Back from the screening lab. Two people there pipette assay plates by hand all day. They want an enclosed eight-probe liquid handling workstation on its own cabinet, with an annex for their plate reader and a filter on the roof. With the other enquiries, plan on 150 a year.

**Work**
- Probes cover 700 x 450 mm and cross 700 mm in 2 s. Spacing runs from 9 mm to at least 40 mm.
- 0.8 mL per stroke. Probes sense the liquid surface and are rinsed on the machine.
- Plates to ANSI/SLAS (127.76 x 85.48 mm), up to 0.5 kg, are moved automatically. Eight places, five of them under the probes.
- Deck devices stand up to 305 mm tall; probes and carried plates pass over them.
- The reader is 524 x 550 x 345 mm and 28 kg. It offers a plate centred 75 mm outside its right side.

**Room**
- Floor space 2.1 x 1.0 m, ceiling 2.6 m with everything open, 550 kg complete.
- The left 500 mm of floor covers a service duct: nothing may stand on it. People lean on that end (500 N), and want a 5 kg box kept there.
- 450 mm clear height for loading the deck.

**Safety and supply**
- Air filtered to H14. 230 V, 1,000 W, their own devices apart.
- Stable at 10° tilt (IEC 61010-1). Reaching in stops the arms, with distances to ISO 13855.

**Money**
- Works cost €32,000 without their devices; tooling at most €40,000.

**Our means**
- A usual instrument builder's shop: machining, sheet metal, welding, printing, coating and assembly. Suppliers cast, mould, form, extrude, cut gears and populate boards.

---

**1. What the brief really loads**

Pipetting forces are small. Three things are hard: eight driven probes at 9 mm spacing, a 28 kg reader over floor that must stay empty, and liquid above electronics. I plan for 442 kg: about 172 for the instrument and 270 for cabinet, annex, filter unit and devices.

**2. The reader hangs beside the deck**

On the deck, the 524 mm reader would take four of seven 145 mm columns. It goes into an annex on the left. A cabinet under the full 1,850 mm worktop would stand on the duct, so the cabinet is 1,230 mm long and two triangular brackets carry the rest.

Worst case for one bracket is half of about 82 kg (annex, reader, worktop end) at 275 mm, plus 500 N at 560 mm: 400 x 0.275 + 500 x 0.56 = 390 N m. The strut meets the arm 438 mm out at 52°, so it carries 390 / 0.438 / sin 52° = 1.13 kN. In 50 x 50 x 3 tube (564 mm²) that is 2 MPa. The arm bends hardest over the strut: 500 x 122 / 16,200 mm³ = 4 MPa. Plain structural steel yields at 235, so the cabinet's stock tube is ample.

**3. Eight probes, 9 mm apart**

- Each carrier with its lid is 8.8 mm thick, which leaves 0.2 mm between neighbours.
- A size 9 ball carriage is 29 mm long. On three rails, carriages sharing a rail would stand 27 mm apart and collide. Four rails give 36 mm.
- A 16 mm motor doesn't fit a 9 mm slice. The eight Z motors therefore stay on the bridge's rear plate, 19 mm apart. Each turns a 5 mm square shaft through all the carriers, and one sliding pinion on it drives one probe.
- At 20 N and the far front, 523 mm of shaft winds up by about 0.1 mm at the rack.
- Each probe is a hollow aluminium rack with the liquid tube and sense lead inside. An acetal holder insulates the steel tip for capacitive level sensing.

**4. Equal gaps from 9 to 50 mm**

Eight Y drives would cost six more motors and screws. A scissor chain adds up the play of every joint. I drive only the first and last carriers, by 8 mm screws of 24 mm lead. A lever on the last carrier has one rib to each of the others. The triangles are similar, so the gaps stay equal, and each carrier hangs directly on the lever. Steps of 24.5 mm (lever) and 27.5 mm (ribs) add up to 52 mm, so the linkage never straightens at 50.

**5. A bridge pushed at one end**

A linear motor would do, but a metre of magnet track works against the cost aim. One geared servo on the bridge runs an 18-tooth, module 1.5 pinion in a steel rack at the rear.

- Moving mass is about 18 kg (estimate). The rated 130 N gives 7 m/s², and 700 mm takes 700/600 + 0.6/7 = 1.25 s.
- 130 N at 13.5 mm radius is 1.76 N m, or 0.13 N m at the motor before losses, through 14:1.
- The front end is guided but not driven, so the bridge bends sideways as it starts. The 10 mm spine alone would lag 2.8 mm at 126 N. Two 70 x 8 mm flanges make it an I-beam, and the lag falls to 0.09 mm.
- Two rear carriages, 135 mm apart, take the turning moment. The front support is shimmed parallel, since welded towers won't be.

**6. Moving plates**

The gripper runs on the spine's other face, with a rack mast for height and a wrist that turns 360°.

- Lift: the whole gripper (about 2.2 kg, estimate) and 0.5 kg weigh 26 N. The drive gives 50 N, and its brake holds 0.03 x 26 / 0.008 = 98 N.
- Grip: 22 N a jaw, two rubber pads at a friction of 0.5, holds 22 N against 5 N. The gearbox holds itself without power.
- Reader: its plate lies at x = -498 mm. With an 80 mm reach the wrist must stand at -418, and it travels to -471.

**7. Pumps stay on the deck**

Eight pumps weigh 7.4 kg; on the bridge they would add 40% to the moving mass. They stand in a fixed bank and feed 1.6 mm tubes through the bridge's cable chain. A 6.52 mm syringe bore and 30 mm stroke give 1.0 mL. A drained tray keeps leaks off the supply and controller, and the driver boards have a roof. Fixed tips rinse in a wash station. A small chain, a coiled lead and a slip ring serve the gripper.

**8. Doors and covers for a small tooling budget**

Side-hung leaves would swing 470 mm into the aisle. The doors slide up on gas springs. An injection mould for a 944 mm wide door would use up the tooling money alone, so the five large covers are thermoformed from ABS, with 3 mm walls and 3° draft. Formed sheet can't carry solid bosses; those on the corner covers are bonded in.

**9. Current, and stopping it**

Logic (at most 5 A), two pump rows (6 A each) and three drive branches (6.3, 6.7 and 6.4 A) make 36.4 A of the supply's 40 A. A light curtain, a guard lock on each door and a stop loop with its button on the front drop two relays in series, which cut the drives only. Pumps and logic keep their state. The locks are sprung shut. Their coils (0.2 A each) draw only while the drives are off, so they add nothing to that sum; without power both doors stay shut.

**Making**
- Cabinet, chassis: steel tube, sawn and welded; rear towers folded.
- Panels, housings, roof frame: laser-cut and folded sheet.
- Bridge, deck plates, gripper: milled aluminium.
- Tip parts: turned. Pinions: hobbed. Lever and ribs: laser-cut and reamed.
- Positioner stands and roof rims: extruded.
- Bought: rails, lead screws, motors, pumps, filter, fan, supply, curtain, door locks, stop button.

**Assembly and service**
1. Weld and fit out the cabinet; screw on the worktop.
2. Weld the chassis; fit the rear beam with rail and rack, then the front support, the corner covers (the right one with its stop button) and the main door's lock.
3. Build carriers, linkage and gripper onto the bridge on a bench.
4. Lower the bridge in and bolt it to its foot, then fit the X motor with its pinion.
5. Fit electronics, tray, port panels, deck and pumps.
6. Fit side panels, roof, filter and door; join the annex with two tie plates.

Containers come out through the cabinet's front door. Syringes unscrew from the front. Port panels swing out on hinges.

**Check against the brief**
- Probe area: met, 800 x 506 mm by the eight together; one probe alone covers 443 mm of the depth. Spacing: met, 9 to 50 mm. Crossing: met, 1.25 s by calculation.
- Stroke volume: met, 1.0 mL. Level sensing and rinsing: to be tested.
- Plate load and reader reach: met by calculation. Reader size: met, 524 x 550 mm on a 582 x 604 mm floor.
- Places: met, ten, six of them fully under the probes, with 0.3 mm of play a side round the ANSI/SLAS footprint.
- Passing over 305 mm devices: probes met, by 85 mm. A plate gripped 3 mm above its base clears by only 1 mm, which tolerances can use up. This stays open: the lift rail must run further down the mast, so that the gripper rises higher.
- Floor space: met with the cabinet shut, 1.87 x 0.87 m. Its front door swings 0.79 m past the worktop; if the buyer's aisle can't take that, it must become two leaves. Height: met, 2.29 m with the door up. Mass: met, 442 kg estimated.
- Free floor: met, 577 mm, though headroom falls towards the cabinet. Leaning: met; tipping about the left feet, 500 x 0.68 + 804 x 0.40 = 660 N m, faces about 360 x 9.81 x 0.47 = 1,660 N m.
- Box: met by calculation. With its 740 mm edges left flat, the shelf would sag 23 mm under 5 kg at mid-span. All four edges are folded down 25 mm, and as a beam it sags 49 x 740³ / (48 x 210,000 x 12,900) = 0.15 mm.
- Loading height: met, 539 mm over the sill and 519 over the door's lock, beside the parked bridge.
- H14 air: cell fitted; flow and leaks to be tested.
- 230 V: met, the input takes 100-240 V. 1,000 W: not shown; steady running takes 36.4 x 24 / 0.9 = 970 W, but at an assumed 90% efficiency. One branch starting at double current while all else runs would ask for 43 A, so the controller must start the branches one by one, half a second apart, and hold one row of pumps meanwhile (not in the model yet): 43.1 - 6 = 37.1 A. That is 890 W, so a supply with a proven 90% or more has to be chosen.
- Tilt: to be tested; estimated at 14°.
- Reaching in: met by the door locks. The curtain alone would miss the ISO 13855 distance: it stands 26 mm from the bridge's nose, and the standard asks for at least 100. Gripper fingers turned forward at the front end of travel would even reach 15 mm through it, so the controller must be programmed to bar that pose. By itself the curtain limits a knock; it doesn't prevent one. The annex door leads to the same bridge, so the drives run only with both doors shut, each under a guard lock that frees it once the drives stand still. No stopping time is left when a door opens, and hand speed x 0 s = 0 mm of distance. The price is that the deck can be loaded only in a pause. That the locks do wait for standstill is to be tested.
- Stop button: fitted on the front, 1.07 m above the floor, in series with the stop loop's plug, which takes the laboratory's own. With the plug alone, a machine that stands by itself would have none.
- Cost and tooling: not costed; both have to be worked out for 150 a year before release. Formed covers, folded sheet, bought guides and pumps, two Y drives for eight probes and a single rack drive serve them.

design.py (build123d, millimetres) builds the pieces and their assembly, and ends with product, the parts list, where each made piece names the folder of its shop programs. Part 1 of 6:

FILE: design.py
"""Enclosed eight-probe liquid handling workstation on its cabinet, with annex and roof filter."""
import math
from collections import namedtuple
from functools import cache
from itertools import pairwise

from build123d import *


# ---------------------------------------------------------------- main sizes
# Cabinet, heights from the floor
WORKTOP_X, WORKTOP_Y, WORKTOP_Z = (-1155, 695), (-445, 425), (800, 820)
CABINET_X, CABINET_Y, CABINET_Z = (-545, 685), (-430, 410), (105, 800)
POST, TOP_RAIL, TUBE_WALL, BAY_X = 50, 80, 3, 395
BRACKET_X, BRACKET_ANGLE, SHELF_Z = -1065, 52, 500
CASTER_H, CASTER_PAD, CASTER_HOLES, WHEEL_D, WHEEL_TRAIL = 97, 90, 58, 63, 28

# Instrument, heights from the worktop
HALF_W, HALF_D, SHOULDER_Z, ROOF_Z, SKIRT_Z = 560, 405, 935, 1115, 25
FRAME_X, BASE_Z, TOWER_TOP, RAIL_TOP = 558, (28, 88), 888, 928
FRONT_TOWER_X, FRONT_TOWER_Y, REAR_TOWER_X, REAR_TOWER_Y = 438, (-345, -305), 498, (303, 403)
BEARER, FOOT_X, TOP_RAIL_X = 60, 390, (490, 530)
DECK_Z, DECK_Y, COLUMN, ROW, DECK_PLATES = 100, (-303, 280), 145, 110, 7
BEAM_Y, BEAM_Z, SUPPORT_Y, SUPPORT_Z = (306, 366), (485, 565), (-303, -293), (775, 875)
WALL_Y, SHEET, PANEL = 345, 1.5, 2
CORNER_X, SKIN, DRAFT = 475, 3, 3
DOOR_Z, DOOR_BACK, DOOR_LIFT, WINDOW_Z, DOOR_PLATE_Y = (106, SHOULDER_Z), -352, 535, (280, 715), (-384, -381)
HALO_X, HALO_FLANGE = 530, 45
FILTER_X, FILTER_Y, FILTER_SEAM, FILTER_TOP, CAP_TOP = 308, (-300, 350), 1230, 1348, 1410
ANNEX_SHIFT, ANNEX_POST_X = -610, (-605, -565)

# Axes as they stand, and their travel from there
BRIDGE_X, X_RANGE = 460, (-800, 0)
POD_Y, Y_RANGE = -100, (-153, 290)
PROBES, PITCH, PITCH_OPEN, Z_RANGE = 8, 9, 50, (-200, 50)
GRIPPER_X, GRIPPER_Y, GRIPPER_Y_RANGE, GRIPPER_Z_RANGE = -131, 100, (-330, 135), (-250, 0)
GRIP_OPEN, GRIP_SHUT, GRIP_REACH, STROKE = 100, 75, 80, 30

WHITE, WHITE_ABS, GREY, DARK = "#e9ebe1 paint", "#eceee5 plastic", "#c3c5c4 paint", "#303032 paint"
BLACK, BLACK_PLASTIC, BLACK_ANODISED, RED = "#1d1d1f paint", "black plastic", "#1d1d1f anodised aluminium", "#b3202a paint"

FLOOR = Location()
INSTRUMENT = Pos(0, 0, WORKTOP_Z[1])
ANNEX = INSTRUMENT * Pos(ANNEX_SHIFT, 0, 0)
BRIDGE = INSTRUMENT * Pos(BRIDGE_X, 0, 0)
LEFT, RIGHT = -1, 1
SIDES = (LEFT, RIGHT)
SIDE_FRAMES = {LEFT: [INSTRUMENT, ANNEX], RIGHT: [INSTRUMENT]}  # the annex repeats the left side

# ---------------------------------------------------------------- features
# A feature along "x" is sketched in (y, z), along "y" in (x, z), along "z" in (x, y).
CUT = Mode.SUBTRACT


def at(axis, u, v, w):
    return Vector(*{"x": (w, u, v), "y": (u, w, v), "z": (u, v, w)}[axis[-1]])


def way(axis):
    return at(axis, 0, 0, -1 if axis[0] == "-" else 1)


def frame(origin, x, z):
    return Plane(origin, way(x), way(z)).location


def about(half, middle=0):
    return (middle - half, middle + half)


def mid(span):
    return (span[0] + span[1]) / 2


def sided(side, span):
    return tuple(sorted(side * v for v in span))


def grid(us, vs):
    return [(u, v) for u in us for v in vs]


def row(first, pitch, count):
    return [first + pitch * k for k in range(count)]


def rect(us, vs, r=0):
    return [(us[0], vs[0], r), (us[1], vs[0], r), (us[1], vs[1], r), (us[0], vs[1], r)]


def outline(axis, corners, w):
    """A sketch through corners (u, v) or (u, v, radius)."""
    points, ends, edges = [at(axis, c[0], c[1], w) for c in corners], [], []
    for k, (corner, here) in enumerate(zip(corners, points)):
        r = corner[2] if len(corner) > 2 else 0
        back, on = (points[k - 1] - here).normalized(), (points[(k + 1) % len(points)] - here).normalized()
        half = math.radians(back.get_angle(on)) / 2
        leg = r / math.tan(half)
        ends.append((here + back * leg, here + (back + on).normalized() * (r / math.sin(half) - r) if r else None, here + on * leg))
    for (start, crown, end), following in zip(ends, ends[1:] + ends[:1]):
        if crown is not None:
            edges.append(Edge.make_three_point_arc(start, crown, end))
        if (following[0] - end).length > 1e-6:
            edges.append(Edge.make_line(end, following[0]))
    return Face(Wire(edges))


def prism(axis, corners, span, mode=Mode.ADD):
    extrude(outline(axis, corners, span[0]), span[1] - span[0], way(axis), mode=mode)


def block(xs, ys, zs, r=0, mode=Mode.ADD):
    prism("z", rect(xs, ys, r), zs, mode)


def windows(axis, outlines, span):
    extrude([outline(axis, corners, span[0]) for corners in outlines], span[1] - span[0], way(axis), mode=CUT)


def rounds(axis, centres, d, span, mode=Mode.ADD):
    discs = [Face(Wire.make_circle(d / 2, Plane(at(axis, u, v, span[0]), z_dir=way(axis)))) for u, v in centres]
    extrude(discs, span[1] - span[0], way(axis), mode=mode)


def holes(axis, centres, d, span):
    rounds(axis, centres, d, span, CUT)


def turned(axis, profile, centre=(0, 0), mode=Mode.ADD):
    """Revolves a profile of (diameter, place along the axis) corners."""
    sketch = Face(Wire.make_polygon([at(axis, centre[0] + d / 2, centre[1], w) for d, w in profile]))
    revolve(sketch, Axis(at(axis, *centre, 0), way(axis)), mode=mode)


def steps(*lands, bore=0):
    """A stepped profile from lands (diameter, from, to)."""
    return [(bore, lands[0][1]), *[(d, w) for d, *span in lands for w in span], (bore, lands[-1][2])]


def tube(axis, us, vs, span, wall=TUBE_WALL, r=4):
    prism(axis, rect(us, vs, r), span)
    prism(axis, rect((us[0] + wall, us[1] - wall), (vs[0] + wall, vs[1] - wall), max(r - wall, 0)), span, CUT)


def folded(axis, path, t, span):
    """Sheet of thickness t whose middle follows path; square bends, inside radius t unless a corner gives its own."""
    legs = [Vector(b[0] - a[0], b[1] - a[1]).normalized() for a, b in zip(path, path[1:])]
    faces = []
    for side in SIDES:
        face = []
        for k, corner in enumerate(path):
            before, after = legs[max(k - 1, 0)], legs[min(k, len(legs) - 1)]
            turn = before.cross(after).Z
            shift = (before + after if turn else before).cross(Vector(0, 0, -side * t / 2))
            inside = corner[2] if len(corner) > 2 else t
            face.append((corner[0] + shift.X, corner[1] + shift.Y, (inside + t * (turn * side < 0)) if turn else 0))
        faces.append(face)
    prism(axis, faces[0] + faces[1][::-1], span)


def pan(xs, ys, z, rim, t):
    """A tray with four folded walls: xs, ys and z are outside sizes, rim is where the walls end."""
    floor = z + math.copysign(t / 2, rim - z)
    for axis, across, along in (("y", xs, ys), ("x", ys, xs)):
        a, b = across[0] + t / 2, across[1] - t / 2
        folded(axis, [(a, rim), (a, floor), (b, floor), (b, rim)], t, (along[0] + 2 * t, along[1] - 2 * t))


def lead_in(axis, centres, d, mouth, inward, size=0.3):
    """Chamfers the mouths of holes; inward is the sense in which they run along the axis."""
    for centre in centres:
        turned(axis, [(0, mouth), (d + 2 * size, mouth), (d - 2 * size, mouth + inward * 2 * size), (0, mouth + inward * 2 * size)], centre, CUT)


PRESSURE_ANGLE, BACKLASH = math.radians(20), 0.05


def gear(axis, module, teeth, span, turn=0):
    """Involute teeth about the origin, one tooth turn radians from the sketch's first axis."""
    pitch, edges = module * teeth / 2, []
    base, root, tip = pitch * math.cos(PRESSURE_ANGLE), pitch - 1.25 * module, pitch + module
    involute = lambda r: math.tan(a := math.acos(min(base / r, 1))) - a
    half = lambda r: (math.pi * module / 2 - BACKLASH) / (2 * pitch) + involute(pitch) - involute(r)
    point = lambda r, a: at(axis, r * math.cos(a + turn), r * math.sin(a + turn), span[0])
    for k in range(teeth):
        a, following = 2 * math.pi * k / teeth, 2 * math.pi * (k + 1) / teeth
        for side in SIDES:
            edges.append(Edge.make_three_point_arc(*(point(r, a + side * half(r)) for r in (base, pitch, tip))))
            edges.append(Edge.make_line(point(base, a + side * half(base)), point(root, a + side * half(base))))
        edges.append(Edge.make_three_point_arc(point(tip, a - half(tip)), point(tip, a), point(tip, a + half(tip))))
        edges.append(Edge.make_line(point(root, a + half(base)), point(root, following - half(base))))
    extrude(Face(Wire.combine(edges)[0]), span[1] - span[0], way(axis))


def rack_gaps(module, first, count, line, up):
    """Outlines (along, across) of a rack's tooth gaps; line is the pitch line, up the side the teeth point to."""
    half = lambda rise: (math.pi * module / 2 + BACKLASH) / 2 + rise * math.tan(PRESSURE_ANGLE)
    low, high = -1.25 * module, 1.1 * module
    return [[(c + side * half(rise), line + up * rise) for side, rise in ((-1, low), (1, low), (1, high), (-1, high))] for c in row(first, math.pi * module, count)]


def swapped(outlines):
    return [[(v, u) for u, v in corners] for corners in outlines]


# ---------------------------------------------------------------- screws
# Cap screws on the bridge, pod and gripper are set with medium thread lock
THREAD_PITCH = {2: 0.4, 2.5: 0.45, 3: 0.5, 4: 0.7, 5: 0.8, 6: 1, 10: 1.5}
CLEARANCE = {2: 2.4, 2.5: 2.9, 3: 3.4, 4: 4.5, 5: 5.5, 6: 6.6}
CAP_HEAD = {2: 3.8, 2.5: 4.5, 3: 5.5, 4: 7, 5: 8.5, 6: 10}
CAP, BUTTON, FLAT, GRUB = "ISO4762", "ISO7380", "ISO10642", "ISO4026"
Fixing = namedtuple("Fixing", "screw d length axis centres seat frames names nut grip nuts")
FIXINGS = []
# Thin walls carry their threads in nuts. Rivet nuts are drawn without the bulge that setting raises behind the wall
Nut = namedtuple("Nut", "bought d hole across height")
NUTS = {"Clinch nut M3": Nut("CLINCH M3", 3, 4.2, 6.3, 1.5), "Clinch nut M4": Nut("CLINCH M4", 4, 5.4, 7.9, 2),
        "Rivet nut M5": Nut("flush-head steel rivet nut M5", 5, 7, 7, 11), "Rivet nut M6": Nut("flush-head steel rivet nut M6", 6, 9, 9, 15),
        "Plain nut M4": Nut("ISO4032 M4", 4, 4.5, 7, 3.2), "Lock nut M4": Nut("ISO10511 M4", 4, 4.5, 7, 5)}


def screw_name(screw):
    standard, size = screw.split()
    return {CAP: "Cap", BUTTON: "Button", FLAT: "Countersunk", GRUB: "Set"}[standard] + " screw " + size + " with nylon patch" * (standard in (BUTTON, GRUB))


def fix(standard, d, length, axis, centres, seat, frames=(INSTRUMENT,), nut=None, grip=0):
    """A set of screws whose heads bear at seat and look along axis, repeated in each of frames; their nuts, if any, begin grip further down."""
    screw = f"{standard} M{d}x{length}"
    first = sum(len(f.names) for f in FIXINGS if f.screw == screw) + 1
    names = [f"{screw_name(screw)}-{first + k}" for k in range(len(centres) * len(frames))]
    nut = nut and f"{nut} nut M{d}"
    first = sum(len(f.nuts) for f in FIXINGS if f.nut == nut) + 1
    FIXINGS.append(Fixing(screw, d, length, axis, centres, seat, frames, names, nut, grip, [f"{nut}-{first + k}" for k in range(len(names)) if nut]))
    return FIXINGS[-1]


def reach(f, start, end):
    """The span from start to end, measured down the screws from their seat."""
    return tuple(sorted(f.seat + v * (1 if f.axis[0] == "-" else -1) for v in (start, end)))


def clear(*fixings, sink=0):
    """Clearance holes, with countersinks for flat heads and counterbores sink deep."""
    for f in fixings:
        holes(f.axis[-1], f.centres, CLEARANCE[f.d], reach(f, 0, f.length + 3))
        if sink:
            holes(f.axis[-1], f.centres, CAP_HEAD[f.d] + 0.7, reach(f, -sink, 0))
        for centre in f.centres if f.screw.startswith(FLAT) else ():
            turned(f.axis[-1], [(0, f.seat), (2.24 * f.d, f.seat), (0, reach(f, 1.12 * f.d, 1.12 * f.d)[0])], centre, CUT)


def tap(*fixings, past=3):
    """Threads, or holes for the nuts, that run through a wall, past the screws' tips."""
    for f in fixings:
        holes(f.axis[-1], f.centres, NUTS[f.nut].hole if f.nut else f.d, reach(f, 0, f.length + past))


def tap_blind(*fixings):
    for f in fixings:
        pitch = THREAD_PITCH[f.d]
        holes(f.axis[-1], f.centres, f.d, reach(f, 0, f.length + 2 * pitch))
        holes(f.axis[-1], f.centres, f.d - pitch, reach(f, 0, f.length + 4 * pitch))


def threads(axis, centres, d, span, male=False, pitch=None):
    return [{"male": male, "d": d, "pitch": pitch or THREAD_PITCH[d], "from": list(at(axis, u, v, span[0])), "to": list(at(axis, u, v, span[1]))} for u, v in centres]


def threads_for(f, start, past=3):
    return threads(f.axis[-1], f.centres, f.d, reach(f, start, f.length + past))


@cache
def make_screw(screw):
    standard, size = screw.split()
    d, length = map(float, size[1:].split("x"))
    tip, key = [(0, -length), (0.76 * d, -length), (d, -length + 0.12 * d)], {CAP: 0.8, BUTTON: 0.62, FLAT: 0.62, GRUB: 0.5}[standard] * d
    head = {CAP: [(d, 0), (CAP_HEAD[d], 0), (CAP_HEAD[d], 0.9 * d), (CAP_HEAD[d] - 0.17 * d, d), (0, d)],
            BUTTON: [(d, 0), (w := min(1.9 * d, 10.5), 0), (w, 0.08 * d), (0.9 * w, 0.22 * d), (0.68 * w, 0.42 * d), (0.42 * w, 0.55 * d), (0, 0.55 * d)],
            FLAT: [(d, -0.62 * d), (2.24 * d, 0), (0, 0)], GRUB: [(d, 0), (0, 0)]}[standard]
    with BuildPart() as p:
        turned("z", tip + head)
        with BuildSketch(Plane.XY.offset(head[-1][1])):
            RegularPolygon(key / 2, 6, major_radius=False)
        extrude(amount=-(0.55 if standard in (CAP, GRUB) else 0.35) * d, mode=CUT)
    return p.part


def screws(screw):
    return [place * Plane(at(f.axis, u, v, f.seat), z_dir=way(f.axis)).location * make_screw(screw) for f in FIXINGS if f.screw == screw for place in f.frames
        for u, v in f.centres]


def hex_nut(d, across, height):
    with BuildSketch() as section:
        RegularPolygon(across / 2, 6, major_radius=False)
        Circle(d / 2, mode=CUT)
    extrude(section.sketch, height)


def rivet_nut_thread(nut):
    return (nut.height - nut.d - 1, nut.height)


@cache
def make_nut(name):
    nut = NUTS[name]
    with BuildPart() as p:
        if name.startswith("Clinch"):
            turned("z", steps((nut.hole, -0.9, 0), (nut.across, 0, nut.height), bore=nut.d))
        elif name.startswith("Rivet"):
            ring(nut.across, nut.d, nut.height)
            holes("z", [(0, 0)], nut.d + 0.6, (0, rivet_nut_thread(nut)[0]))
        else:
            hex_nut(nut.d, nut.across, nut.height)
    return p.part


def nuts(name):
    return [place * Plane(at(f.axis, u, v, reach(f, f.grip, f.grip)[0]), z_dir=-way(f.axis)).location * make_nut(name) for f in FIXINGS if f.nut == name
        for place in f.frames for u, v in f.centres]


# ---------------------------------------------------------------- guides and motors that several axes share
Guide = namedtuple("Guide", "width height sink block_w block_l skirt top holes thread")
GUIDE_9, LONG_9 = Guide(9, 6.5, 3.5, 20, 29, 2, 10, (10, 15), 3), Guide(9, 6.5, 3.5, 20, 40, 2, 10, (16, 15), 3)  # MGN9C and MGN9H patterns
GUIDE_12, GUIDE_15 = Guide(12, 8, 4.5, 27, 45, 3, 13, (20, 20), 3.5), Guide(15, 10, 4.5, 32, 42, 4, 16, (20, 25), 4)  # MGN12H and MGN15C patterns
RAIL_12, RAIL_15 = "miniature profile rail 12 with carriage block", "miniature profile rail 15 with carriage block"
RAIL_9, TAPPED_RAIL_9 = "miniature profile rail 9 with two preloaded carriage blocks", "miniature profile rail 9, tapped from below, with preloaded long carriage block"


def rail_section(g, play=0):
    w, groove = g.width / 2 + play, g.height - 2.5
    half = [(w, 0), (w, groove - 1.2), (w - 1.2, groove), (w, groove + 1.2), (w, g.height + play)]
    return half + [(-u, v) for u, v in half[::-1]]


def rail(g, span, stations, stops=()):
    # Of the holes at the catalogue pitch (20, 25 or 40) only those in use are drawn, and those at the ends are drilled to order
    prism("x", rail_section(g), span)
    holes("z", grid([*stations, *stops], [0]), 3.5, (0, g.height))
    holes("z", grid(stations, [0]), 6, (g.height - g.sink, g.height))


def block_holes(g, u=0, v=0, upright=False):
    along, across = g.holes[::-1] if upright else g.holes
    return grid(about(along / 2, u), about(across / 2, v))


def guide_block(g):
    block(about(g.block_l / 2), about(g.block_w / 2), (g.skirt, g.top), 1)
    prism("x", rail_section(g, 0.04), about(g.block_l), CUT)
    holes("z", block_holes(g), 3, (g.top - g.thread, g.top))


def block_threads(g):
    return threads("z", block_holes(g), 3, (g.top, g.top - g.thread))


Motor = namedtuple("Motor", "d length shaft shaft_l pilot circle screw")
SHAFT_FLAT = 0.5


def motor_holes(m, u=0, v=0):
    return grid(about(m.circle / 2, u), [v])


def motor_case(m):
    """Gearhead, motor and encoder, behind the mounting face at z = 0."""
    cap = min(10, m.length / 4)
    turned("z", steps((m.d - 1, -m.length, cap - m.length), (m.d, cap - m.length, 0), (m.pilot, 0, 1.5)))
    turned("z", steps((m.shaft + 3.1, -12.05, -3.95), (m.shaft + 0.1, -3.95, 2)), mode=CUT)
    if m.screw:
        holes("z", motor_holes(m), m.screw, (-6, 0))


def motor_output(m, flat_l=0):
    turned("z", steps((m.shaft + 3, -12, -4), (m.shaft, -4, m.shaft_l)))
    if flat_l:
        block((m.shaft / 2 - SHAFT_FLAT, m.shaft), about(m.shaft), (m.shaft_l - flat_l, m.shaft_l), mode=CUT)


def motor_threads(m):
    return threads("z", motor_holes(m), m.screw, (0, -6))


def ring(outside, bore, width):
    turned("z", steps((outside, 0, width), bore=bore))


# ================================================================ cabinet
INNER_X, INNER_Y = (CABINET_X[0] + POST, CABINET_X[1] - POST), (CABINET_Y[0] + POST, CABINET_Y[1] - POST)
LEFT_POST_X, RIGHT_POST_X, FRONT_POST_Y = (CABINET_X[0], INNER_X[0]), (INNER_X[1], CABINET_X[1]), (CABINET_Y[0], INNER_Y[0])
LOW_RAIL_Z, HIGH_RAIL_Z = (CABINET_Z[0], CABINET_Z[0] + POST), (CABINET_Z[1] - TOP_RAIL, CABINET_Z[1])
OPENING_Z, UPRIGHT_X = (LOW_RAIL_Z[1], HIGH_RAIL_Z[0]), (CABINET_X[0] - POST, CABINET_X[0])
ACROSS, ALONG = CABINET_Y[1] - INNER_Y[0], CABINET_X[1] - INNER_X[0]
FRONT_AND_REAR = [FLOOR, Pos(0, ACROSS, 0)]
CROSS_RAILS = [Pos(x, 0, 0) for x in (0, ALONG / 2, ALONG)]
BRACKET_SLOPE = math.tan(math.radians(BRACKET_ANGLE))
CASTERS = [Pos(x, y, 0) for x, y in grid((CABINET_X[0] + CASTER_PAD / 2, CABINET_X[1] - CASTER_PAD / 2), (CABINET_Y[0] + CASTER_PAD / 2, CABINET_Y[1] - CASTER_PAD / 2))]
FRONT_PANEL_X, FRONT_PANEL_Z, CABINET_FLOOR_Z = (INNER_X[0] + 4, BAY_X - POST - 3), (OPENING_Z[0] + 3, OPENING_Z[1] - 3), LOW_RAIL_Z[1] + PANEL
FRONT_PANEL_Y, PANEL_PIVOT, PANEL_SWING, LATCH_X = CABINET_Y[0] + 8, (INNER_X[0] + 15, CABINET_Y[0] + 18), 104.5, FRONT_PANEL_X[1] - 28
PANEL_PIVOTS = [frame((*PANEL_PIVOT, z), "x", inward) for z, inward in zip(OPENING_Z, ("z", "-z"))]
COUPLING_AT, TUBE_HOLE = grid([mid(FRONT_POST_Y)], (580, 606)), (290, 340)
CONTAINERS_AT, DIP_TOP = grid((-190, 130), [-220]), 405
CASTER_SCREWS = fix(CAP, 6, 10, "-z", grid(about(CASTER_HOLES / 2), about(CASTER_HOLES / 2)), CASTER_H - 4, CASTERS)
WORKTOP_SCREWS = fix(FLAT, 5, 30, "z", grid((-900, *about(400, mid(INNER_X))), (mid(FRONT_POST_Y), mid(FRONT_POST_Y) + ACROSS)), WORKTOP_Z[1], [FLOOR], "Rivet",
    WORKTOP_Z[1] - WORKTOP_Z[0])
LATCH_SCREWS = fix(CAP, 3, 8, "-z", grid(about(12, LATCH_X), [mid(FRONT_POST_Y) + 8]), OPENING_Z[1] - 3, [FLOOR])
BACK_PANEL_SCREWS = fix(BUTTON, 3, 6, "y", grid((mid(LEFT_POST_X), mid(RIGHT_POST_X)), row(200, 250, 3)), CABINET_Y[1] + SHEET, [FLOOR])


def end_panel(x):
    block((x, x + SHEET), INNER_Y, OPENING_Z)


@cache
def make_cabinet_left_post():
    with BuildPart() as p:
        tube("z", LEFT_POST_X, FRONT_POST_Y, CABINET_Z)
    return p.part


@cache
def make_cabinet_right_post():
    with BuildPart() as p:
        tube("z", RIGHT_POST_X, FRONT_POST_Y, CABINET_Z)
        holes("x", COUPLING_AT, 10, about(5, INNER_X[1]))
    return p.part


@cache
def make_cabinet_rear_post():
    with BuildPart() as p:
        tube("z", LEFT_POST_X, (INNER_Y[1], CABINET_Y[1]), CABINET_Z)
        tap(BACK_PANEL_SCREWS)
    return p.part


@cache
def make_cabinet_divider():
    with BuildPart() as p:
        tube("z", (BAY_X - POST, BAY_X), FRONT_POST_Y, OPENING_Z)
    return p.part


@cache
def make_cabinet_low_rail():
    with BuildPart() as p:
        tube("x", FRONT_POST_Y, LOW_RAIL_Z, INNER_X)
        holes("z", [PANEL_PIVOT], 5, about(5, OPENING_Z[0]))
    return p.part


@cache
def make_cabinet_high_rail():
    with BuildPart() as p:
        tube("x", FRONT_POST_Y, HIGH_RAIL_Z, INNER_X)
        holes("z", [PANEL_PIVOT], 5, about(5, OPENING_Z[1]))
        tap(WORKTOP_SCREWS, LATCH_SCREWS)
    return p.part


@cache
def make_cabinet_low_cross_rail():
    with BuildPart() as p:
        tube("y", LEFT_POST_X, LOW_RAIL_Z, INNER_Y)
    return p.part


@cache
def make_cabinet_high_cross_rail():
    with BuildPart() as p:
        tube("y", LEFT_POST_X, HIGH_RAIL_Z, INNER_Y)
    return p.part


@cache
def make_bracket_upright():
    with BuildPart() as p:
        tube("z", UPRIGHT_X, FRONT_POST_Y, CABINET_Z)
    return p.part


@cache
def make_bracket_arm():
    # The tip is mitred in line with the strut.
    with BuildPart() as p:
        tip = BRACKET_X - TOP_RAIL / BRACKET_SLOPE
        tube("x", FRONT_POST_Y, HIGH_RAIL_Z, (tip, UPRIGHT_X[0]))
        prism("y", [(tip, HIGH_RAIL_Z[1]), (tip, HIGH_RAIL_Z[0]), (BRACKET_X, HIGH_RAIL_Z[0])], FRONT_POST_Y, CUT)
        tap(WORKTOP_SCREWS)
    return p.part


@cache
def make_bracket_strut():
    # Drawn along its own axis, from the outer corner of the top mitre.
    with BuildPart() as p:
        length = (UPRIGHT_X[0] - BRACKET_X) / math.cos(math.radians(BRACKET_ANGLE))
        tube("x", FRONT_POST_Y, (0, POST), (0, length))
        windows("y", [[(0, 0), (POST / BRACKET_SLOPE, POST), (0, POST)], [(length, 0), (length, POST), (length - POST * BRACKET_SLOPE, POST)]], FRONT_POST_Y)
    return p.part


@cache
def make_bracket_shelf():
    with BuildPart() as p:
        pan((-865, CABINET_X[0] - 10), INNER_Y, SHELF_Z, SHELF_Z - 25, SHEET)
    return p.part


@cache
def make_caster_pad():
    # Welded under each corner
    with BuildPart() as p:
        block(about(CASTER_PAD / 2), about(CASTER_PAD / 2), (CASTER_H, CABINET_Z[0]), 5)
        tap(CASTER_SCREWS)
    return p.part


@cache
def make_cabinet_floor():
    with BuildPart() as p:
        block((INNER_X[0] - 30, INNER_X[1] + 30), INNER_Y, (LOW_RAIL_Z[1], CABINET_FLOOR_Z))
    return p.part


@cache
def make_cabinet_left_panel():
    with BuildPart() as p:
        end_panel(CABINET_X[0] + 5)
    return p.part


@cache
def make_cabinet_right_panel():
    # Two slots let cables and hoses out.
    with BuildPart() as p:
        end_panel(CABINET_X[1] - 5 - SHEET)
        windows("x", [rect(about(125, mid(INNER_Y)), about(18, z), 17) for z in (235, 640)], RIGHT_POST_X)
    return p.part


@cache
def make_cabinet_front_panel():
    # Swings open on two pivots, so that the containers can be taken out.
    with BuildPart() as p:
        (left, right), (low, high), face, back = FRONT_PANEL_X, FRONT_PANEL_Z, FRONT_PANEL_Y, FRONT_PANEL_Y + 32
        sides, rims = (left + SHEET / 2, right - SHEET / 2), (low + SHEET / 2, high - SHEET / 2)
        folded("z", [(sides[0], back), (sides[0], face), (sides[1], face), (sides[1], back)], SHEET, (low + 2 * SHEET, high - 2 * SHEET))
        folded("x", [(back, rims[0]), (face, rims[0]), (face, rims[1]), (back, rims[1])], SHEET, (left + 2 * SHEET, LATCH_X - 22))
        holes("z", [PANEL_PIVOT], 6.2, OPENING_Z)
    return p.part


@cache
def make_panel_pivot():
    with BuildPart() as p:
        turned("z", steps((5, -6, 0), (6, 0, 5), (10, 5, 9.5)))
    return p.part


@cache
def make_panel_washer():
    with BuildPart() as p:
        ring(12, 6.2, FRONT_PANEL_Z[0] - OPENING_Z[0])
    return p.part


@cache
def make_push_latch():
    # Its magnet holds the front panel, and a push lets it spring open. The plunger's stroke is left out
    with BuildPart() as p:
        top, ys = OPENING_Z[1], (mid(FRONT_POST_Y) - 4, FRONT_POST_Y[1] - 4)
        block(about(17, LATCH_X), ys, (LATCH_SCREWS.seat, top), 3)
        block(about(7.5, LATCH_X), ys, (top - 22, top), 1)
        rounds("y", [(LATCH_X, top - 15)], 10, (FRONT_PANEL_Y + SHEET / 2, ys[0]))
        clear(LATCH_SCREWS)
    return p.part


@cache
def make_cabinet_back_panel():
    with BuildPart() as p:
        prism("y", rect((CABINET_X[0] + 10, CABINET_X[1] - 10), (CABINET_Z[0] + 10, CABINET_Z[1] - 10), 4), (CABINET_Y[1], CABINET_Y[1] + SHEET))
        clear(BACK_PANEL_SCREWS)
    return p.part


@cache
def make_worktop():
    with BuildPart() as p:
        block(WORKTOP_X, WORKTOP_Y, WORKTOP_Z, 8)
        holes("z", [TUBE_HOLE], 40, WORKTOP_Z)  # for the liquid tubes
        clear(WORKTOP_SCREWS)
    return p.part


@cache
def make_caster():
    # Plate, housing, axle and the screw-down foot.
    with BuildPart() as p:
        block(about(36.5), about(36.5), (CASTER_H - 4, CASTER_H), 6)
        rounds("z", [(0, 0)], 58, (CASTER_H - 18, CASTER_H - 4))
        prism("y", [(-30, CASTER_H - 18), (-48, 45, 12), (-42, 18, 10), (48, 18, 6), (48, 55, 14), (28, CASTER_H - 18)], about(21))
        holes("y", [(-WHEEL_TRAIL, WHEEL_D / 2)], WHEEL_D + 5, about(14))
        rounds("y", [(-WHEEL_TRAIL, WHEEL_D / 2)], 10, about(21))
        turned("z", steps((42, 0, 10), (16, 10, 18)), (WHEEL_TRAIL, 0))
        clear(CASTER_SCREWS)
    return p.part


@cache
def make_caster_wheel():
    with BuildPart() as p:
        turned("y", [(10.1, -13.9), (WHEEL_D - 6, -13.9), (WHEEL_D, -10), (WHEEL_D, 10), (WHEEL_D - 6, 13.9), (10.1, 13.9)])
    return p.part


@cache
def make_waste_bin():
    with BuildPart() as p:
        loft([outline("z", rect(about(80), about(145), 35), 0), outline("z", rect(about(90), about(160), 40), 465)])
        block(about(95), about(165), (465, 485), 43)
        block(about(90), about(160), (485, 545), 40)
        loft([outline("z", rect(about(77), about(142), 32), 3), outline("z", rect(about(87), about(157), 37), 546)], mode=CUT)
    return p.part


@cache
def make_container():
    # Supply and waste, right behind the front panel
    with BuildPart() as p:
        turned("z", [(0, 0), (210, 0), (220, 8), (220, 275), (85, 340), (85, 385), (24, 385), (24, 382), (79, 382), (79, 338), (214, 273), (214, 9), (208, 3), (0, 3)])
    return p.part


@cache
def make_dip_tube():
    # Feeds the eight pumps
    with BuildPart() as p:
        turned("z", steps((16, 15, 45), (10, 45, 375), (23.5, 375, 385), (40, 385, DIP_TOP)))
        holes("z", [(0, 0)], 8, (15, DIP_TOP - 8))
    return p.part


@cache
def make_quick_coupling():
    # For hoses to an outside supply and drain, which are left out
    with BuildPart() as p:
        turned("z", steps((10, -6, 0), (16, 0, 8), (13, 8, 30), (6, 30, 40), bore=3.2))
    return p.part


# ================================================================ chassis
BEARER_Y = (FRONT_TOWER_Y[1] + BEARER / 2, REAR_TOWER_Y[0] - BEARER / 2)
BEARERS = [INSTRUMENT * Pos(0, y, 0) for y in BEARER_Y]
FEET_AT, ANNEX_FEET_X = about(FOOT_X), (-1080, -650)
FEET = [INSTRUMENT * Pos(x, y, 0) for xs in (FEET_AT, ANNEX_FEET_X) for x, y in grid(xs, BEARER_Y)]
HEADER_Z, SPINE_PLANE = (TOWER_TOP - TOP_RAIL, TOWER_TOP), mid(FRONT_TOWER_Y)
DECK_X = row(-COLUMN * (DECK_PLATES - 1) / 2, COLUMN, DECK_PLATES)
DECK_GRID = grid(row(-1.5 * COLUMN / 4, COLUMN / 4, 4), row(-2.25 * ROW, ROW / 4, 19))
Door = namedtuple("Door", "x half window screws handle")
MAIN_DOOR, ANNEX_DOOR = Door(0, 472, 388, (-305, -100, 100, 305), 335), Door(-822, 260, 190, (-100, 100), 165)
DOORS, DOOR_RAIL_IN, DOOR_SPRING_IN = (MAIN_DOOR, ANNEX_DOOR), 22, 50
DOOR_RAIL_Z, DOOR_RAIL_HOLES, SPRING_EYE_Z = (110, 885), (170, 290, 410, 570, 730, 850), (66, 760)
BOSS_X, BOSS_Z = 505, (150, 440, 730)
X_RAIL_Y, X_RAIL_X, X_RAIL_HOLES = 318, about(510), [-500, *row(-440, 80, 12), 500]
FRONT_RAIL_Z, FRONT_RAIL_X, FRONT_RAIL_HOLES = 805, (-510, 376), row(-480, 120, 8)
X_BLOCKS, BRIDGE_FOOT_X, FOOT_Z = (-128, 7), (-150, 30), (BEAM_Z[1] + GUIDE_15.top, BEAM_Z[1] + GUIDE_15.top + 12)
BUFFER_AT, BUFFER_FREE, BUFFER_STROKE, X_HOME_AT = (368, mid(FOOT_Z)), 2, 15, (480, 345)
BUFFER_L = FRAME_X - TUBE_WALL - BUFFER_FREE - BRIDGE_X - BRIDGE_FOOT_X[1]
X_MODULE, X_TEETH, X_RACK_Y, X_MOTOR_X = 1.5, 18, (335, 350), -120
X_PITCH_LINE, X_GAPS = X_RACK_Y[1] - X_MODULE, 184
X_FIRST_GAP = BRIDGE_X + X_MOTOR_X - (X_GAPS - 8) * math.pi * X_MODULE
PORT_X, PORT_Y, CAN_Z, TEACH_Z, USB_Z = 460, REAR_TOWER_Y[0] - PANEL, (175, 215, 385, 425), 135, 300
PORT_PANEL_Z, PORT_HINGE_X, PORT_HINGE_HOLES = (110, BEAM_Z[0] - 7), REAR_TOWER_X - 1, {484: row(-156, 156, 3), 512: about(166)}
INLET_AT, HOST_AT, SWITCH_AT = (350, 180), (382, 200), (-322, 220)
PUMP_BANK_X, PUMP_FACE = 2 * COLUMN, 268
SUPPLY_AT, SUPPLY_L, CONTROLLER_AT, CONTROLLER_SIZE, STANDOFF_H = (-282.5, 255), 295, (-5, 270), (200, 130), 8
CONTROLLER_HOLES = grid((*about(CONTROLLER_SIZE[0] / 2 - 5), *about(32)), about(CONTROLLER_SIZE[1] / 2 - 5))
CONTROLLER_PLUGS = {"supply": (93, -30), "x drive": (3, 49), "probes": (25, 49), "arm": (47, 49), "upper pumps": (67, 49), "lower pumps": (81, 49),
    "fan": (-22, 50), "lamp": (-34, 50), "switch": (-46, 50), "light 1": (-60, 50), "light 2": (-77, 50), "light 3": (-77, 38),
    "right curtain": (-22, -50), "stop": (-39, -50), "interlock": (-56, -50), "left curtain": (-73, -50),
    "left ports": (-93, -30), "right ports": (-93, -13), "x home": (-93, 3), "usb": (-36, 5)}
DRIP_X, DRIP_Z, DRIP_DRAIN = (-480, 410), (440, 458), (395, 368)
CONTROLLER = INSTRUMENT * frame((CONTROLLER_AT[0], WALL_Y + STANDOFF_H, CONTROLLER_AT[1]), "-x", "y")
CONTROLLER_POSTS = [(CONTROLLER_AT[0] + u, CONTROLLER_AT[1] + v) for u, v in CONTROLLER_HOLES]
LOOM_IN_Z, LOOM_OUT, LOOM_RUN, FRAME_SCREW_Y = 748, (480, 112), (520, 98), (SPINE_PLANE, 315)
LARGE_BUSH, SMALL_BUSH, EARTH_AT, BOND_AT, LUG_T, SUPPORT_X = 17, 10, (HOST_AT[0], 140), (120, 120), 0.8, 530
STOP_AT, STOP_BUTTON = (509, 250), "emergency stop button M16x1 with red head and yellow bezel, two break contacts, turned to release"
TOWER_BUSHES = [INSTRUMENT * place for side in SIDES for place in (frame((side * FRONT_TOWER_X, SPINE_PLANE, LOOM_IN_Z), "y", "x" if side == LEFT else "-x"),
                frame((side * LOOM_OUT[0], FRONT_TOWER_Y[1], LOOM_OUT[1]), "x", "y"), frame((side * LOOM_RUN[0], REAR_TOWER_Y[0], LOOM_RUN[1]), "x", "-y"))] + [
                INSTRUMENT * frame((STOP_AT[0], FRONT_TOWER_Y[0], STOP_AT[1]), "x", "-y")]
STOP = INSTRUMENT * frame((STOP_AT[0], -HALF_D, STOP_AT[1]), "x", "-y")
SWITCH, LIGHT_SWITCH = INSTRUMENT * frame((HALF_W + PANEL, *SWITCH_AT), "y", "x"), "latching push switch M16x1, 24 V 2 A"

DECK_SCREWS = fix(CAP, 5, 16, "z", grid(DECK_X, (BEARER_Y[0], BEARER_Y[1] - 5)), BASE_Z[1] + 6, nut="Rivet", grip=6)
BEAM_SCREWS = fix(CAP, 6, 20, "-y", grid(about(509), about(22, mid(BEAM_Z))), REAR_TOWER_Y[0], nut="Rivet", grip=TUBE_WALL)
SUPPORT_SCREWS = fix(CAP, 6, 30, "y", grid(about(SUPPORT_X), about(28, mid(SUPPORT_Z))), SUPPORT_Y[1], nut="Rivet", grip=SUPPORT_Y[1] - FRONT_TOWER_Y[1])
X_RAIL_SCREWS = fix(CAP, 3, 12, "z", grid(X_RAIL_HOLES, [X_RAIL_Y]), BEAM_Z[1] + GUIDE_15.height - GUIDE_15.sink)
FRONT_RAIL_SCREWS = fix(CAP, 3, 12, "y", grid(FRONT_RAIL_HOLES, [FRONT_RAIL_Z]), SUPPORT_Y[1] + GUIDE_15.height - GUIDE_15.sink)
X_RACK_SCREWS = fix(CAP, 4, 16, "z", grid(row(-460, 160, 6), [X_RACK_Y[0] + 5.5]), BEAM_Z[1] + 10)
BUFFER_SCREWS = {side: fix(FLAT, 4, 16, "-x" if side == LEFT else "x", [BUFFER_AT], side * FRAME_X) for side in SIDES}
TRAY_SCREWS = fix(BUTTON, 4, 8, "y", grid(row(-460, 210, 3), [BEAM_Z[1] - 15]), BEAM_Y[1] + SHEET)
LAMP_SCREWS = fix(CAP, 4, 16, "-z", grid((-390, 130), [BEAM_Y[0] + 16]), BEAM_Z[0] - 10)
WALL_FOOT_SCREWS = fix(BUTTON, 3, 6, "z", grid(about(400), [292]), BASE_Z[1] + SHEET)
WALL_HEAD_SCREWS = fix(BUTTON, 4, 8, "-z", grid(about(440), [BEAM_Y[1] - 10]), BEAM_Z[0] - SHEET)
SUPPLY_SCREWS = fix(BUTTON, 4, 6, "-y", grid(about(110, SUPPLY_AT[0]), about(40, SUPPLY_AT[1])), WALL_Y)
CONTROLLER_SCREWS = fix(CAP, 3, 8, "y", CONTROLLER_POSTS, WALL_Y + STANDOFF_H + 1.6)
PORT_LEAF_SCREWS, PORT_PANEL_SCREWS = [{side: fix(BUTTON, d, length, "-y", [(side * x, mid(PORT_PANEL_Z) + z) for z in zs], PORT_Y) for side in SIDES}
    for (x, zs), d, length in zip(PORT_HINGE_HOLES.items(), (3, 5), (6, 8))]
PORT_TAB_SCREWS = fix(BUTTON, 3, 6, "-y", grid(about(417), [400]), WALL_Y - PANEL)
DRIP_SCREWS = fix(BUTTON, 3, 6, "-y", grid((-400, -150, 100, 400), [DRIP_Z[1] - 6]), WALL_Y)
PLINTH_X, PLINTH_Y = 280, FRONT_TOWER_Y[1]
PLINTH_SCREWS = fix(BUTTON, 4, 8, "-y", [(x + dx, BASE_Z[0] - 10) for x in about(PLINTH_X) for dx in about(30)], PLINTH_Y - SHEET)
CAN_AT = {side: grid([side * PORT_X], CAN_Z + (TEACH_Z,) * (side == LEFT)) for side in SIDES}
CAN_SCREWS = {side: fix(BUTTON, 3, 6, "-y", [(x, z + dz) for x, z in CAN_AT[side] for dz in about(12.5)], PORT_Y) for side in SIDES}
USB_SCREWS = fix(BUTTON, 3, 6, "-y", grid(about(PORT_X), about(60, USB_Z)), PORT_Y)
INLET_SCREWS = fix(BUTTON, 3, 8, "x", grid([INLET_AT[0]], about(44, INLET_AT[1])), FRAME_X + 3)
HOST_SCREWS = fix(BUTTON, 3, 6, "x", grid([HOST_AT[0]], about(14, HOST_AT[1])), FRAME_X)
EARTH_SCREWS = [fix(BUTTON, 4, length, axis, [centre], seat, nut="Plain", grip=wall + 2 * LUG_T) for length, axis, centre, seat, wall in (
    (10, "x", EARTH_AT, FRAME_X, TUBE_WALL), (8, "-y", BOND_AT, WALL_Y, SHEET), (8, "y", BOND_AT, REAR_TOWER_Y[1] + SHEET, SHEET))]
EARTHS = [INSTRUMENT * Plane(at(f.axis, *f.centres[0], f.seat) - way(f.axis) * (f.grip - 2 * LUG_T), way("z"), -way(f.axis)).location for f in EARTH_SCREWS]
LOCKS_X, LOCK_Y, BOLT_Z = (350, -700), (-343, -318), 116  # main door, annex door
LOCKS = [INSTRUMENT * Pos(x - LOCKS_X[0], 0, 0) for x in LOCKS_X]
LOCK = "coded solenoid guard lock with keeper, 24 V 0.2 A, 1000 N, two contacts, sprung shut and freed by power"
LOCK_SCREWS = [fix(CAP, 3, 8, "z", grid(about(44, x), [mid(LOCK_Y)]), BASE_Z[1] + 4) for x in LOCKS_X]
KEEPER_SCREWS = [fix(BUTTON, 3, 10, "-y", grid(about(7, x - door.x), [127]), DOOR_PLATE_Y[0], [INSTRUMENT * Pos(door.x, 0, 0)]) for x, door in zip(LOCKS_X, DOORS)]
CURTAIN_Z = (118, 722)
CURTAIN_SCREWS = {side: fix(CAP, 3, 8, "x" if side == LEFT else "-x", grid([SPINE_PLANE], CURTAIN_Z), side * (FRONT_TOWER_X - 4)) for side in SIDES}
CAMERA_X = about(250)
CAMERA_SCREWS = fix(CAP, 3, 8, "-z", [(x + dx, SPINE_PLANE) for x in CAMERA_X for dx in about(24)], HEADER_Z[0] - 4)
PUMP_HEAD_SCREWS = fix(BUTTON, 4, 8, "-y", grid(row(PUMP_BANK_X - 70, 70, 3), [BEAM_Z[0] + 14]), BEAM_Y[0] - PANEL)
BOSS_SCREWS = {side: fix(CAP, 5, 50, "y", grid([side * BOSS_X], BOSS_Z), FRONT_TOWER_Y[1], SIDE_FRAMES[side]) for side in SIDES}
FRAME_SCREWS = {side: fix(BUTTON, 3, 8, "-x" if side == LEFT else "x", grid(FRAME_SCREW_Y, row(110, 310, 3)), side * (HALF_W + PANEL), SIDE_FRAMES[side])
    for side in SIDES}
SIDE_SCREWS = {side: fix(BUTTON, 3, 6, "-x" if side == LEFT else "x", grid([380], row(70, 390, 3)) + [(SPINE_PLANE, 850)], side * HALF_W, SIDE_FRAMES[side])
    for side in SIDES}
DOOR_RAILS_X = [door.x + side * (door.half - DOOR_RAIL_IN) for door in DOORS for side in SIDES]
DOOR_RAIL_SCREWS = [fix(CAP, 3, 10, "-y", grid([x], DOOR_RAIL_HOLES), FRONT_TOWER_Y[0] - GUIDE_15.height + GUIDE_15.sink) for x in DOOR_RAILS_X]
SPRINGS_X = [door.x + side * (door.half - DOOR_SPRING_IN) for door in DOORS for side in SIDES]
SPRING_FOOT_SCREWS = [fix(CAP, 6, 45, "-y", grid(xs, [SPRING_EYE_Z[0]]), FRONT_TOWER_Y[0] - 27, nut="Rivet", grip=27) for xs in (SPRINGS_X[:2], SPRINGS_X[2:])]
SILL_SCREWS = [fix(BUTTON, 3, 6, "-z", grid(about(door.half - 110, door.x), [SPINE_PLANE - 6]), BASE_Z[0] - SHEET) for door in DOORS]
BACK_Y, TIE_Z = REAR_TOWER_Y[1] + SHEET, (330, 590)
BACK_SCREWS = fix(BUTTON, 3, 6, "y", grid([-538], (70, 850)) + grid([538], (70, *TIE_Z, 850)), BACK_Y)
ANNEX_BACK_SCREWS = fix(BUTTON, 3, 6, "y", grid([mid(ANNEX_POST_X)], (70, 850)) + grid([ANNEX_SHIFT - 538], (70, *TIE_Z, 850)), BACK_Y)
TIE_SCREWS = fix(BUTTON, 3, 8, "y", grid((mid(ANNEX_POST_X), -538), TIE_Z), BACK_Y + PANEL)
ROOF_FOOT_Y = row(mid((FRONT_TOWER_Y[0], REAR_TOWER_Y[1])) - 300, 300, 3)
HALO_SIDE_SCREWS = fix(CAP, 3, 8, "z", grid(about(mid(TOP_RAIL_X)), ROOF_FOOT_Y), RAIL_TOP + 2 * PANEL)
HALO_FRONT_SCREWS = fix(CAP, 3, 8, "z", grid(row(-340, 340, 3), [SPINE_PLANE + 4]), TOWER_TOP + PANEL)
ANNEX_FLOOR_SCREWS = fix(FLAT, 5, 16, "z", grid((-1125, -605), BEARER_Y), BASE_Z[1] + 6, nut="Rivet", grip=6)


def front_tower(side):
    tube("z", sided(side, (FRONT_TOWER_X, FRAME_X)), FRONT_TOWER_Y, (BASE_Z[0], TOWER_TOP))
    tap(SUPPORT_SCREWS, CURTAIN_SCREWS[side], FRAME_SCREWS[side], SIDE_SCREWS[side], DOOR_RAIL_SCREWS[side == RIGHT])
    clear(BOSS_SCREWS[side])
    holes("y", [(side * LOOM_OUT[0], LOOM_OUT[1])], LARGE_BUSH, about(5, FRONT_TOWER_Y[1]))
    holes("x", [(SPINE_PLANE, LOOM_IN_Z)], LARGE_BUSH, about(5, side * FRONT_TOWER_X))


def rear_tower(side):
    """A channel; its back flange is short, so that the X beam goes in from behind."""
    t, web = TUBE_WALL, side * (FRAME_X - TUBE_WALL / 2)
    front, back = REAR_TOWER_Y[0] + t / 2, REAR_TOWER_Y[1] - t / 2
    folded("z", [(side * REAR_TOWER_X, front), (web, front), (web, back), (side * 523, back)], t, (BASE_Z[0], TOWER_TOP))
    holes("y", [(side * LOOM_RUN[0], LOOM_RUN[1])], LARGE_BUSH, about(t, front))
    overrun = sided(side, (REAR_TOWER_X - 8, FRAME_X - TUBE_WALL - BUFFER_L + BUFFER_STROKE + 5))  # for the bridge's foot, when it sinks into its buffer
    windows("y", [rect(overrun, (BEAM_Z[1] + 1, FOOT_Z[1] + 4), 3)], about(t, front))
    clear(BEAM_SCREWS, BUFFER_SCREWS[side])
    tap(PORT_PANEL_SCREWS[side], FRAME_SCREWS[side], SIDE_SCREWS[side], BACK_SCREWS, TIE_SCREWS)


def port_panel(side):
    y = PORT_Y + PANEL / 2
    folded("z", [(side * (PORT_HINGE_X - 3.5), y), (side * 426, y), (side * 426, WALL_Y - PANEL / 2), (side * 411, WALL_Y - PANEL / 2)], PANEL, PORT_PANEL_Z)
    windows("y", [rect(about(5.5, x), about(9.3, z), 2) for x, z in CAN_AT[side]] + [rect(about(9, side * PORT_X), about(55, USB_Z), 1)], about(2, y))
    clear(PORT_LEAF_SCREWS[side], PORT_TAB_SCREWS, CAN_SCREWS[side], USB_SCREWS)


@cache
def make_left_front_tower():
    # Behind the corner cover
    with BuildPart() as p:
        front_tower(LEFT)
    return p.part


@cache
def make_right_front_tower():
    # Behind the corner cover
    with BuildPart() as p:
        front_tower(RIGHT)
        holes("x", [SWITCH_AT], 16, about(5, FRAME_X))
        holes("y", [STOP_AT], LARGE_BUSH, about(5, FRONT_TOWER_Y[0]))  # for the stop button's lead
    return p.part


@cache
def make_left_rear_tower():
    with BuildPart() as p:
        rear_tower(LEFT)
    return p.part


@cache
def make_right_rear_tower():
    # Carries the mains inlet and the host socket
    with BuildPart() as p:
        rear_tower(RIGHT)
        windows("x", [rect(about(14, INLET_AT[0]), about(36, INLET_AT[1]), 2), rect(about(6.5, HOST_AT[0]), about(7, HOST_AT[1]), 1)], about(5, FRAME_X))
        tap(INLET_SCREWS, EARTH_SCREWS[0])
        clear(HOST_SCREWS)
    return p.part


@cache
def make_front_bearer():
    # Under the deck
    with BuildPart() as p:
        tube("x", about(BEARER / 2, BEARER_Y[0]), BASE_Z, about(FRAME_X))
        tap(DECK_SCREWS)
        holes("z", grid(FEET_AT, BEARER_Y), 12, about(5, BASE_Z[0]))
    return p.part


@cache
def make_rear_bearer():
    # Under the deck
    with BuildPart() as p:
        tube("x", about(BEARER / 2, BEARER_Y[1]), BASE_Z, about(FRAME_X))
        tap(DECK_SCREWS, WALL_FOOT_SCREWS)
        holes("z", grid(FEET_AT, BEARER_Y), 12, about(5, BASE_Z[0]))
    return p.part


@cache
def make_base_tie():
    # Joins the bearers
    with BuildPart() as p:
        tube("y", about(BEARER / 2), BASE_Z, (BEARER_Y[0] + BEARER / 2, BEARER_Y[1] - BEARER / 2))
    return p.part


@cache
def make_sill_tube():
    # Behind the sill
    with BuildPart() as p:
        tube("x", FRONT_TOWER_Y, BASE_Z, about(FRONT_TOWER_X))
        tap(SPRING_FOOT_SCREWS[0], SILL_SCREWS[0], LOCK_SCREWS[0])
    return p.part


@cache
def make_header():
    # Behind the door's top
    with BuildPart() as p:
        tube("x", FRONT_TOWER_Y, HEADER_Z, about(FRONT_TOWER_X))
        tap(CAMERA_SCREWS, HALO_FRONT_SCREWS)
    return p.part


@cache
def make_top_side_rail():
    with BuildPart() as p:
        tube("y", TOP_RAIL_X, (TOWER_TOP, RAIL_TOP), (FRONT_TOWER_Y[0] + PANEL + 1, REAR_TOWER_Y[1]))
        tap(HALO_SIDE_SCREWS)
    return p.part


@cache
def make_top_rear_rail():
    with BuildPart() as p:
        tube("x", (REAR_TOWER_Y[1] - 20, REAR_TOWER_Y[1]), (TOWER_TOP, RAIL_TOP), about(TOP_RAIL_X[0]), 2)
    return p.part


@cache
def make_foot_pad():
    # Takes the levelling foot
    with BuildPart() as p:
        block(about(24), about(24), (BASE_Z[0] - 10, BASE_Z[0]), 4)
        holes("z", [(0, 0)], 10, (0, BASE_Z[0]))
    return p.part


@cache
def make_plinth_lug():
    # Welded under the front bearer
    with BuildPart() as p:
        prism("y", rect(about(40, PLINTH_X), (BASE_Z[0] - 18, BASE_Z[0])), (PLINTH_Y, PLINTH_Y + 6))
        tap(PLINTH_SCREWS)
    return p.part


@cache
def make_plinth():
    # Closes the gap under the sill.
    with BuildPart() as p:
        prism("y", rect(about(FOOT_X + 40), (BASE_Z[0] - 19, BASE_Z[0] - 2), 2), (PLINTH_Y - SHEET, PLINTH_Y))
        clear(PLINTH_SCREWS)
    return p.part


@cache
def make_levelling_foot():
    with BuildPart() as p:
        turned("z", [(0, 0), (50, 0), (50, 4), (24, 7), (17, 7), (17, 12), (10, 12), (10, 44), (8, 45), (0, 45)])
    return p.part


@cache
def make_foot_lock_nut():
    # Keeps the foot as it is set
    with BuildPart() as p:
        hex_nut(10, 16, 5)
    return p.part


@cache
def make_deck_plate():
    # A grid of M5 holes takes the positioners
    with BuildPart() as p:
        block(about(COLUMN / 2 - 0.25), DECK_Y, (BASE_Z[1], DECK_Z), 2)
        holes("z", DECK_GRID, 5, (BASE_Z[1], DECK_Z))
        clear(DECK_SCREWS, sink=6)
    return p.part

@cache
def make_x_beam():
    # Rear X support
    with BuildPart() as p:
        tube("x", BEAM_Y, BEAM_Z, about(520), 5, 0)
        tap(BEAM_SCREWS, X_RAIL_SCREWS, X_RACK_SCREWS, TRAY_SCREWS, LAMP_SCREWS, WALL_HEAD_SCREWS, PUMP_HEAD_SCREWS, past=1)
        holes("z", [X_HOME_AT], 8, about(6, BEAM_Z[1]))
    return p.part


@cache
def make_front_x_support():
    # Bolted across the front towers
    with BuildPart() as p:
        block(about(550), SUPPORT_Y, SUPPORT_Z)
        clear(SUPPORT_SCREWS)
        tap(FRONT_RAIL_SCREWS, past=6)
    return p.part


@cache
def make_support_shim():
    # Peeled until the rails are parallel, whatever the welding left
    with BuildPart() as p:
        prism("y", rect(about(18, SUPPORT_X), SUPPORT_Z), (FRONT_TOWER_Y[1], SUPPORT_Y[0]))
        clear(SUPPORT_SCREWS)
    return p.part


@cache
def make_x_rail():
    with BuildPart() as p:
        rail(GUIDE_15, X_RAIL_X, X_RAIL_HOLES)
    return p.part


@cache
def make_front_x_rail():
    with BuildPart() as p:
        rail(GUIDE_15, FRONT_RAIL_X, FRONT_RAIL_HOLES)
    return p.part


@cache
def make_x_rack():
    # Fixed rack of the X drive
    with BuildPart() as p:
        block((-500, 380), X_RACK_Y, (BEAM_Z[1], BEAM_Z[1] + 10))
        windows("z", rack_gaps(X_MODULE, X_FIRST_GAP, X_GAPS, X_PITCH_LINE, 1), (BEAM_Z[1], BEAM_Z[1] + 10))
        clear(X_RACK_SCREWS)
    return p.part


@cache
def make_x_buffer():
    # Stands on a rear tower's web and stops the bridge's foot: 3.5 J in 10 mm
    with BuildPart() as p:
        turned("z", [(4, 0), (30, 0), (30, BUFFER_L - 3), (24, BUFFER_L), (0, BUFFER_L), (0, 15), (4, 15)])
    return p.part


@cache
def make_x_home_sensor():
    # Sees the bridge's foot over the last 10 mm of travel
    with BuildPart() as p:
        top = FOOT_Z[0] - BEAM_Z[1] - 1
        hex_nut(8, 13, 4)
        rounds("z", [(0, 0)], 8, (top - 30, top))
    return p.part


@cache
def make_chain_tray():
    # Carries the cable chain's lower run
    with BuildPart() as p:
        y = BEAM_Y[1] + SHEET / 2
        folded("x", [(y, BEAM_Z[1] - 5), (y, BEAM_Z[1] - 35), (REAR_TOWER_Y[1] - 2, BEAM_Z[1] - 35)], SHEET, (-480, -20))
        clear(TRAY_SCREWS)
    return p.part


@cache
def make_drip_tray():
    # Lies under the liquid tubes and the chain, and keeps a leak off the supply and the controller. Its corners are sealed with silicone
    with BuildPart() as p:
        pan(DRIP_X, (WALL_Y + SHEET, REAR_TOWER_Y[1] - 1), *DRIP_Z, SHEET)
        holes("z", [DRIP_DRAIN], 9.1, DRIP_Z)
        tap(DRIP_SCREWS)
    return p.part
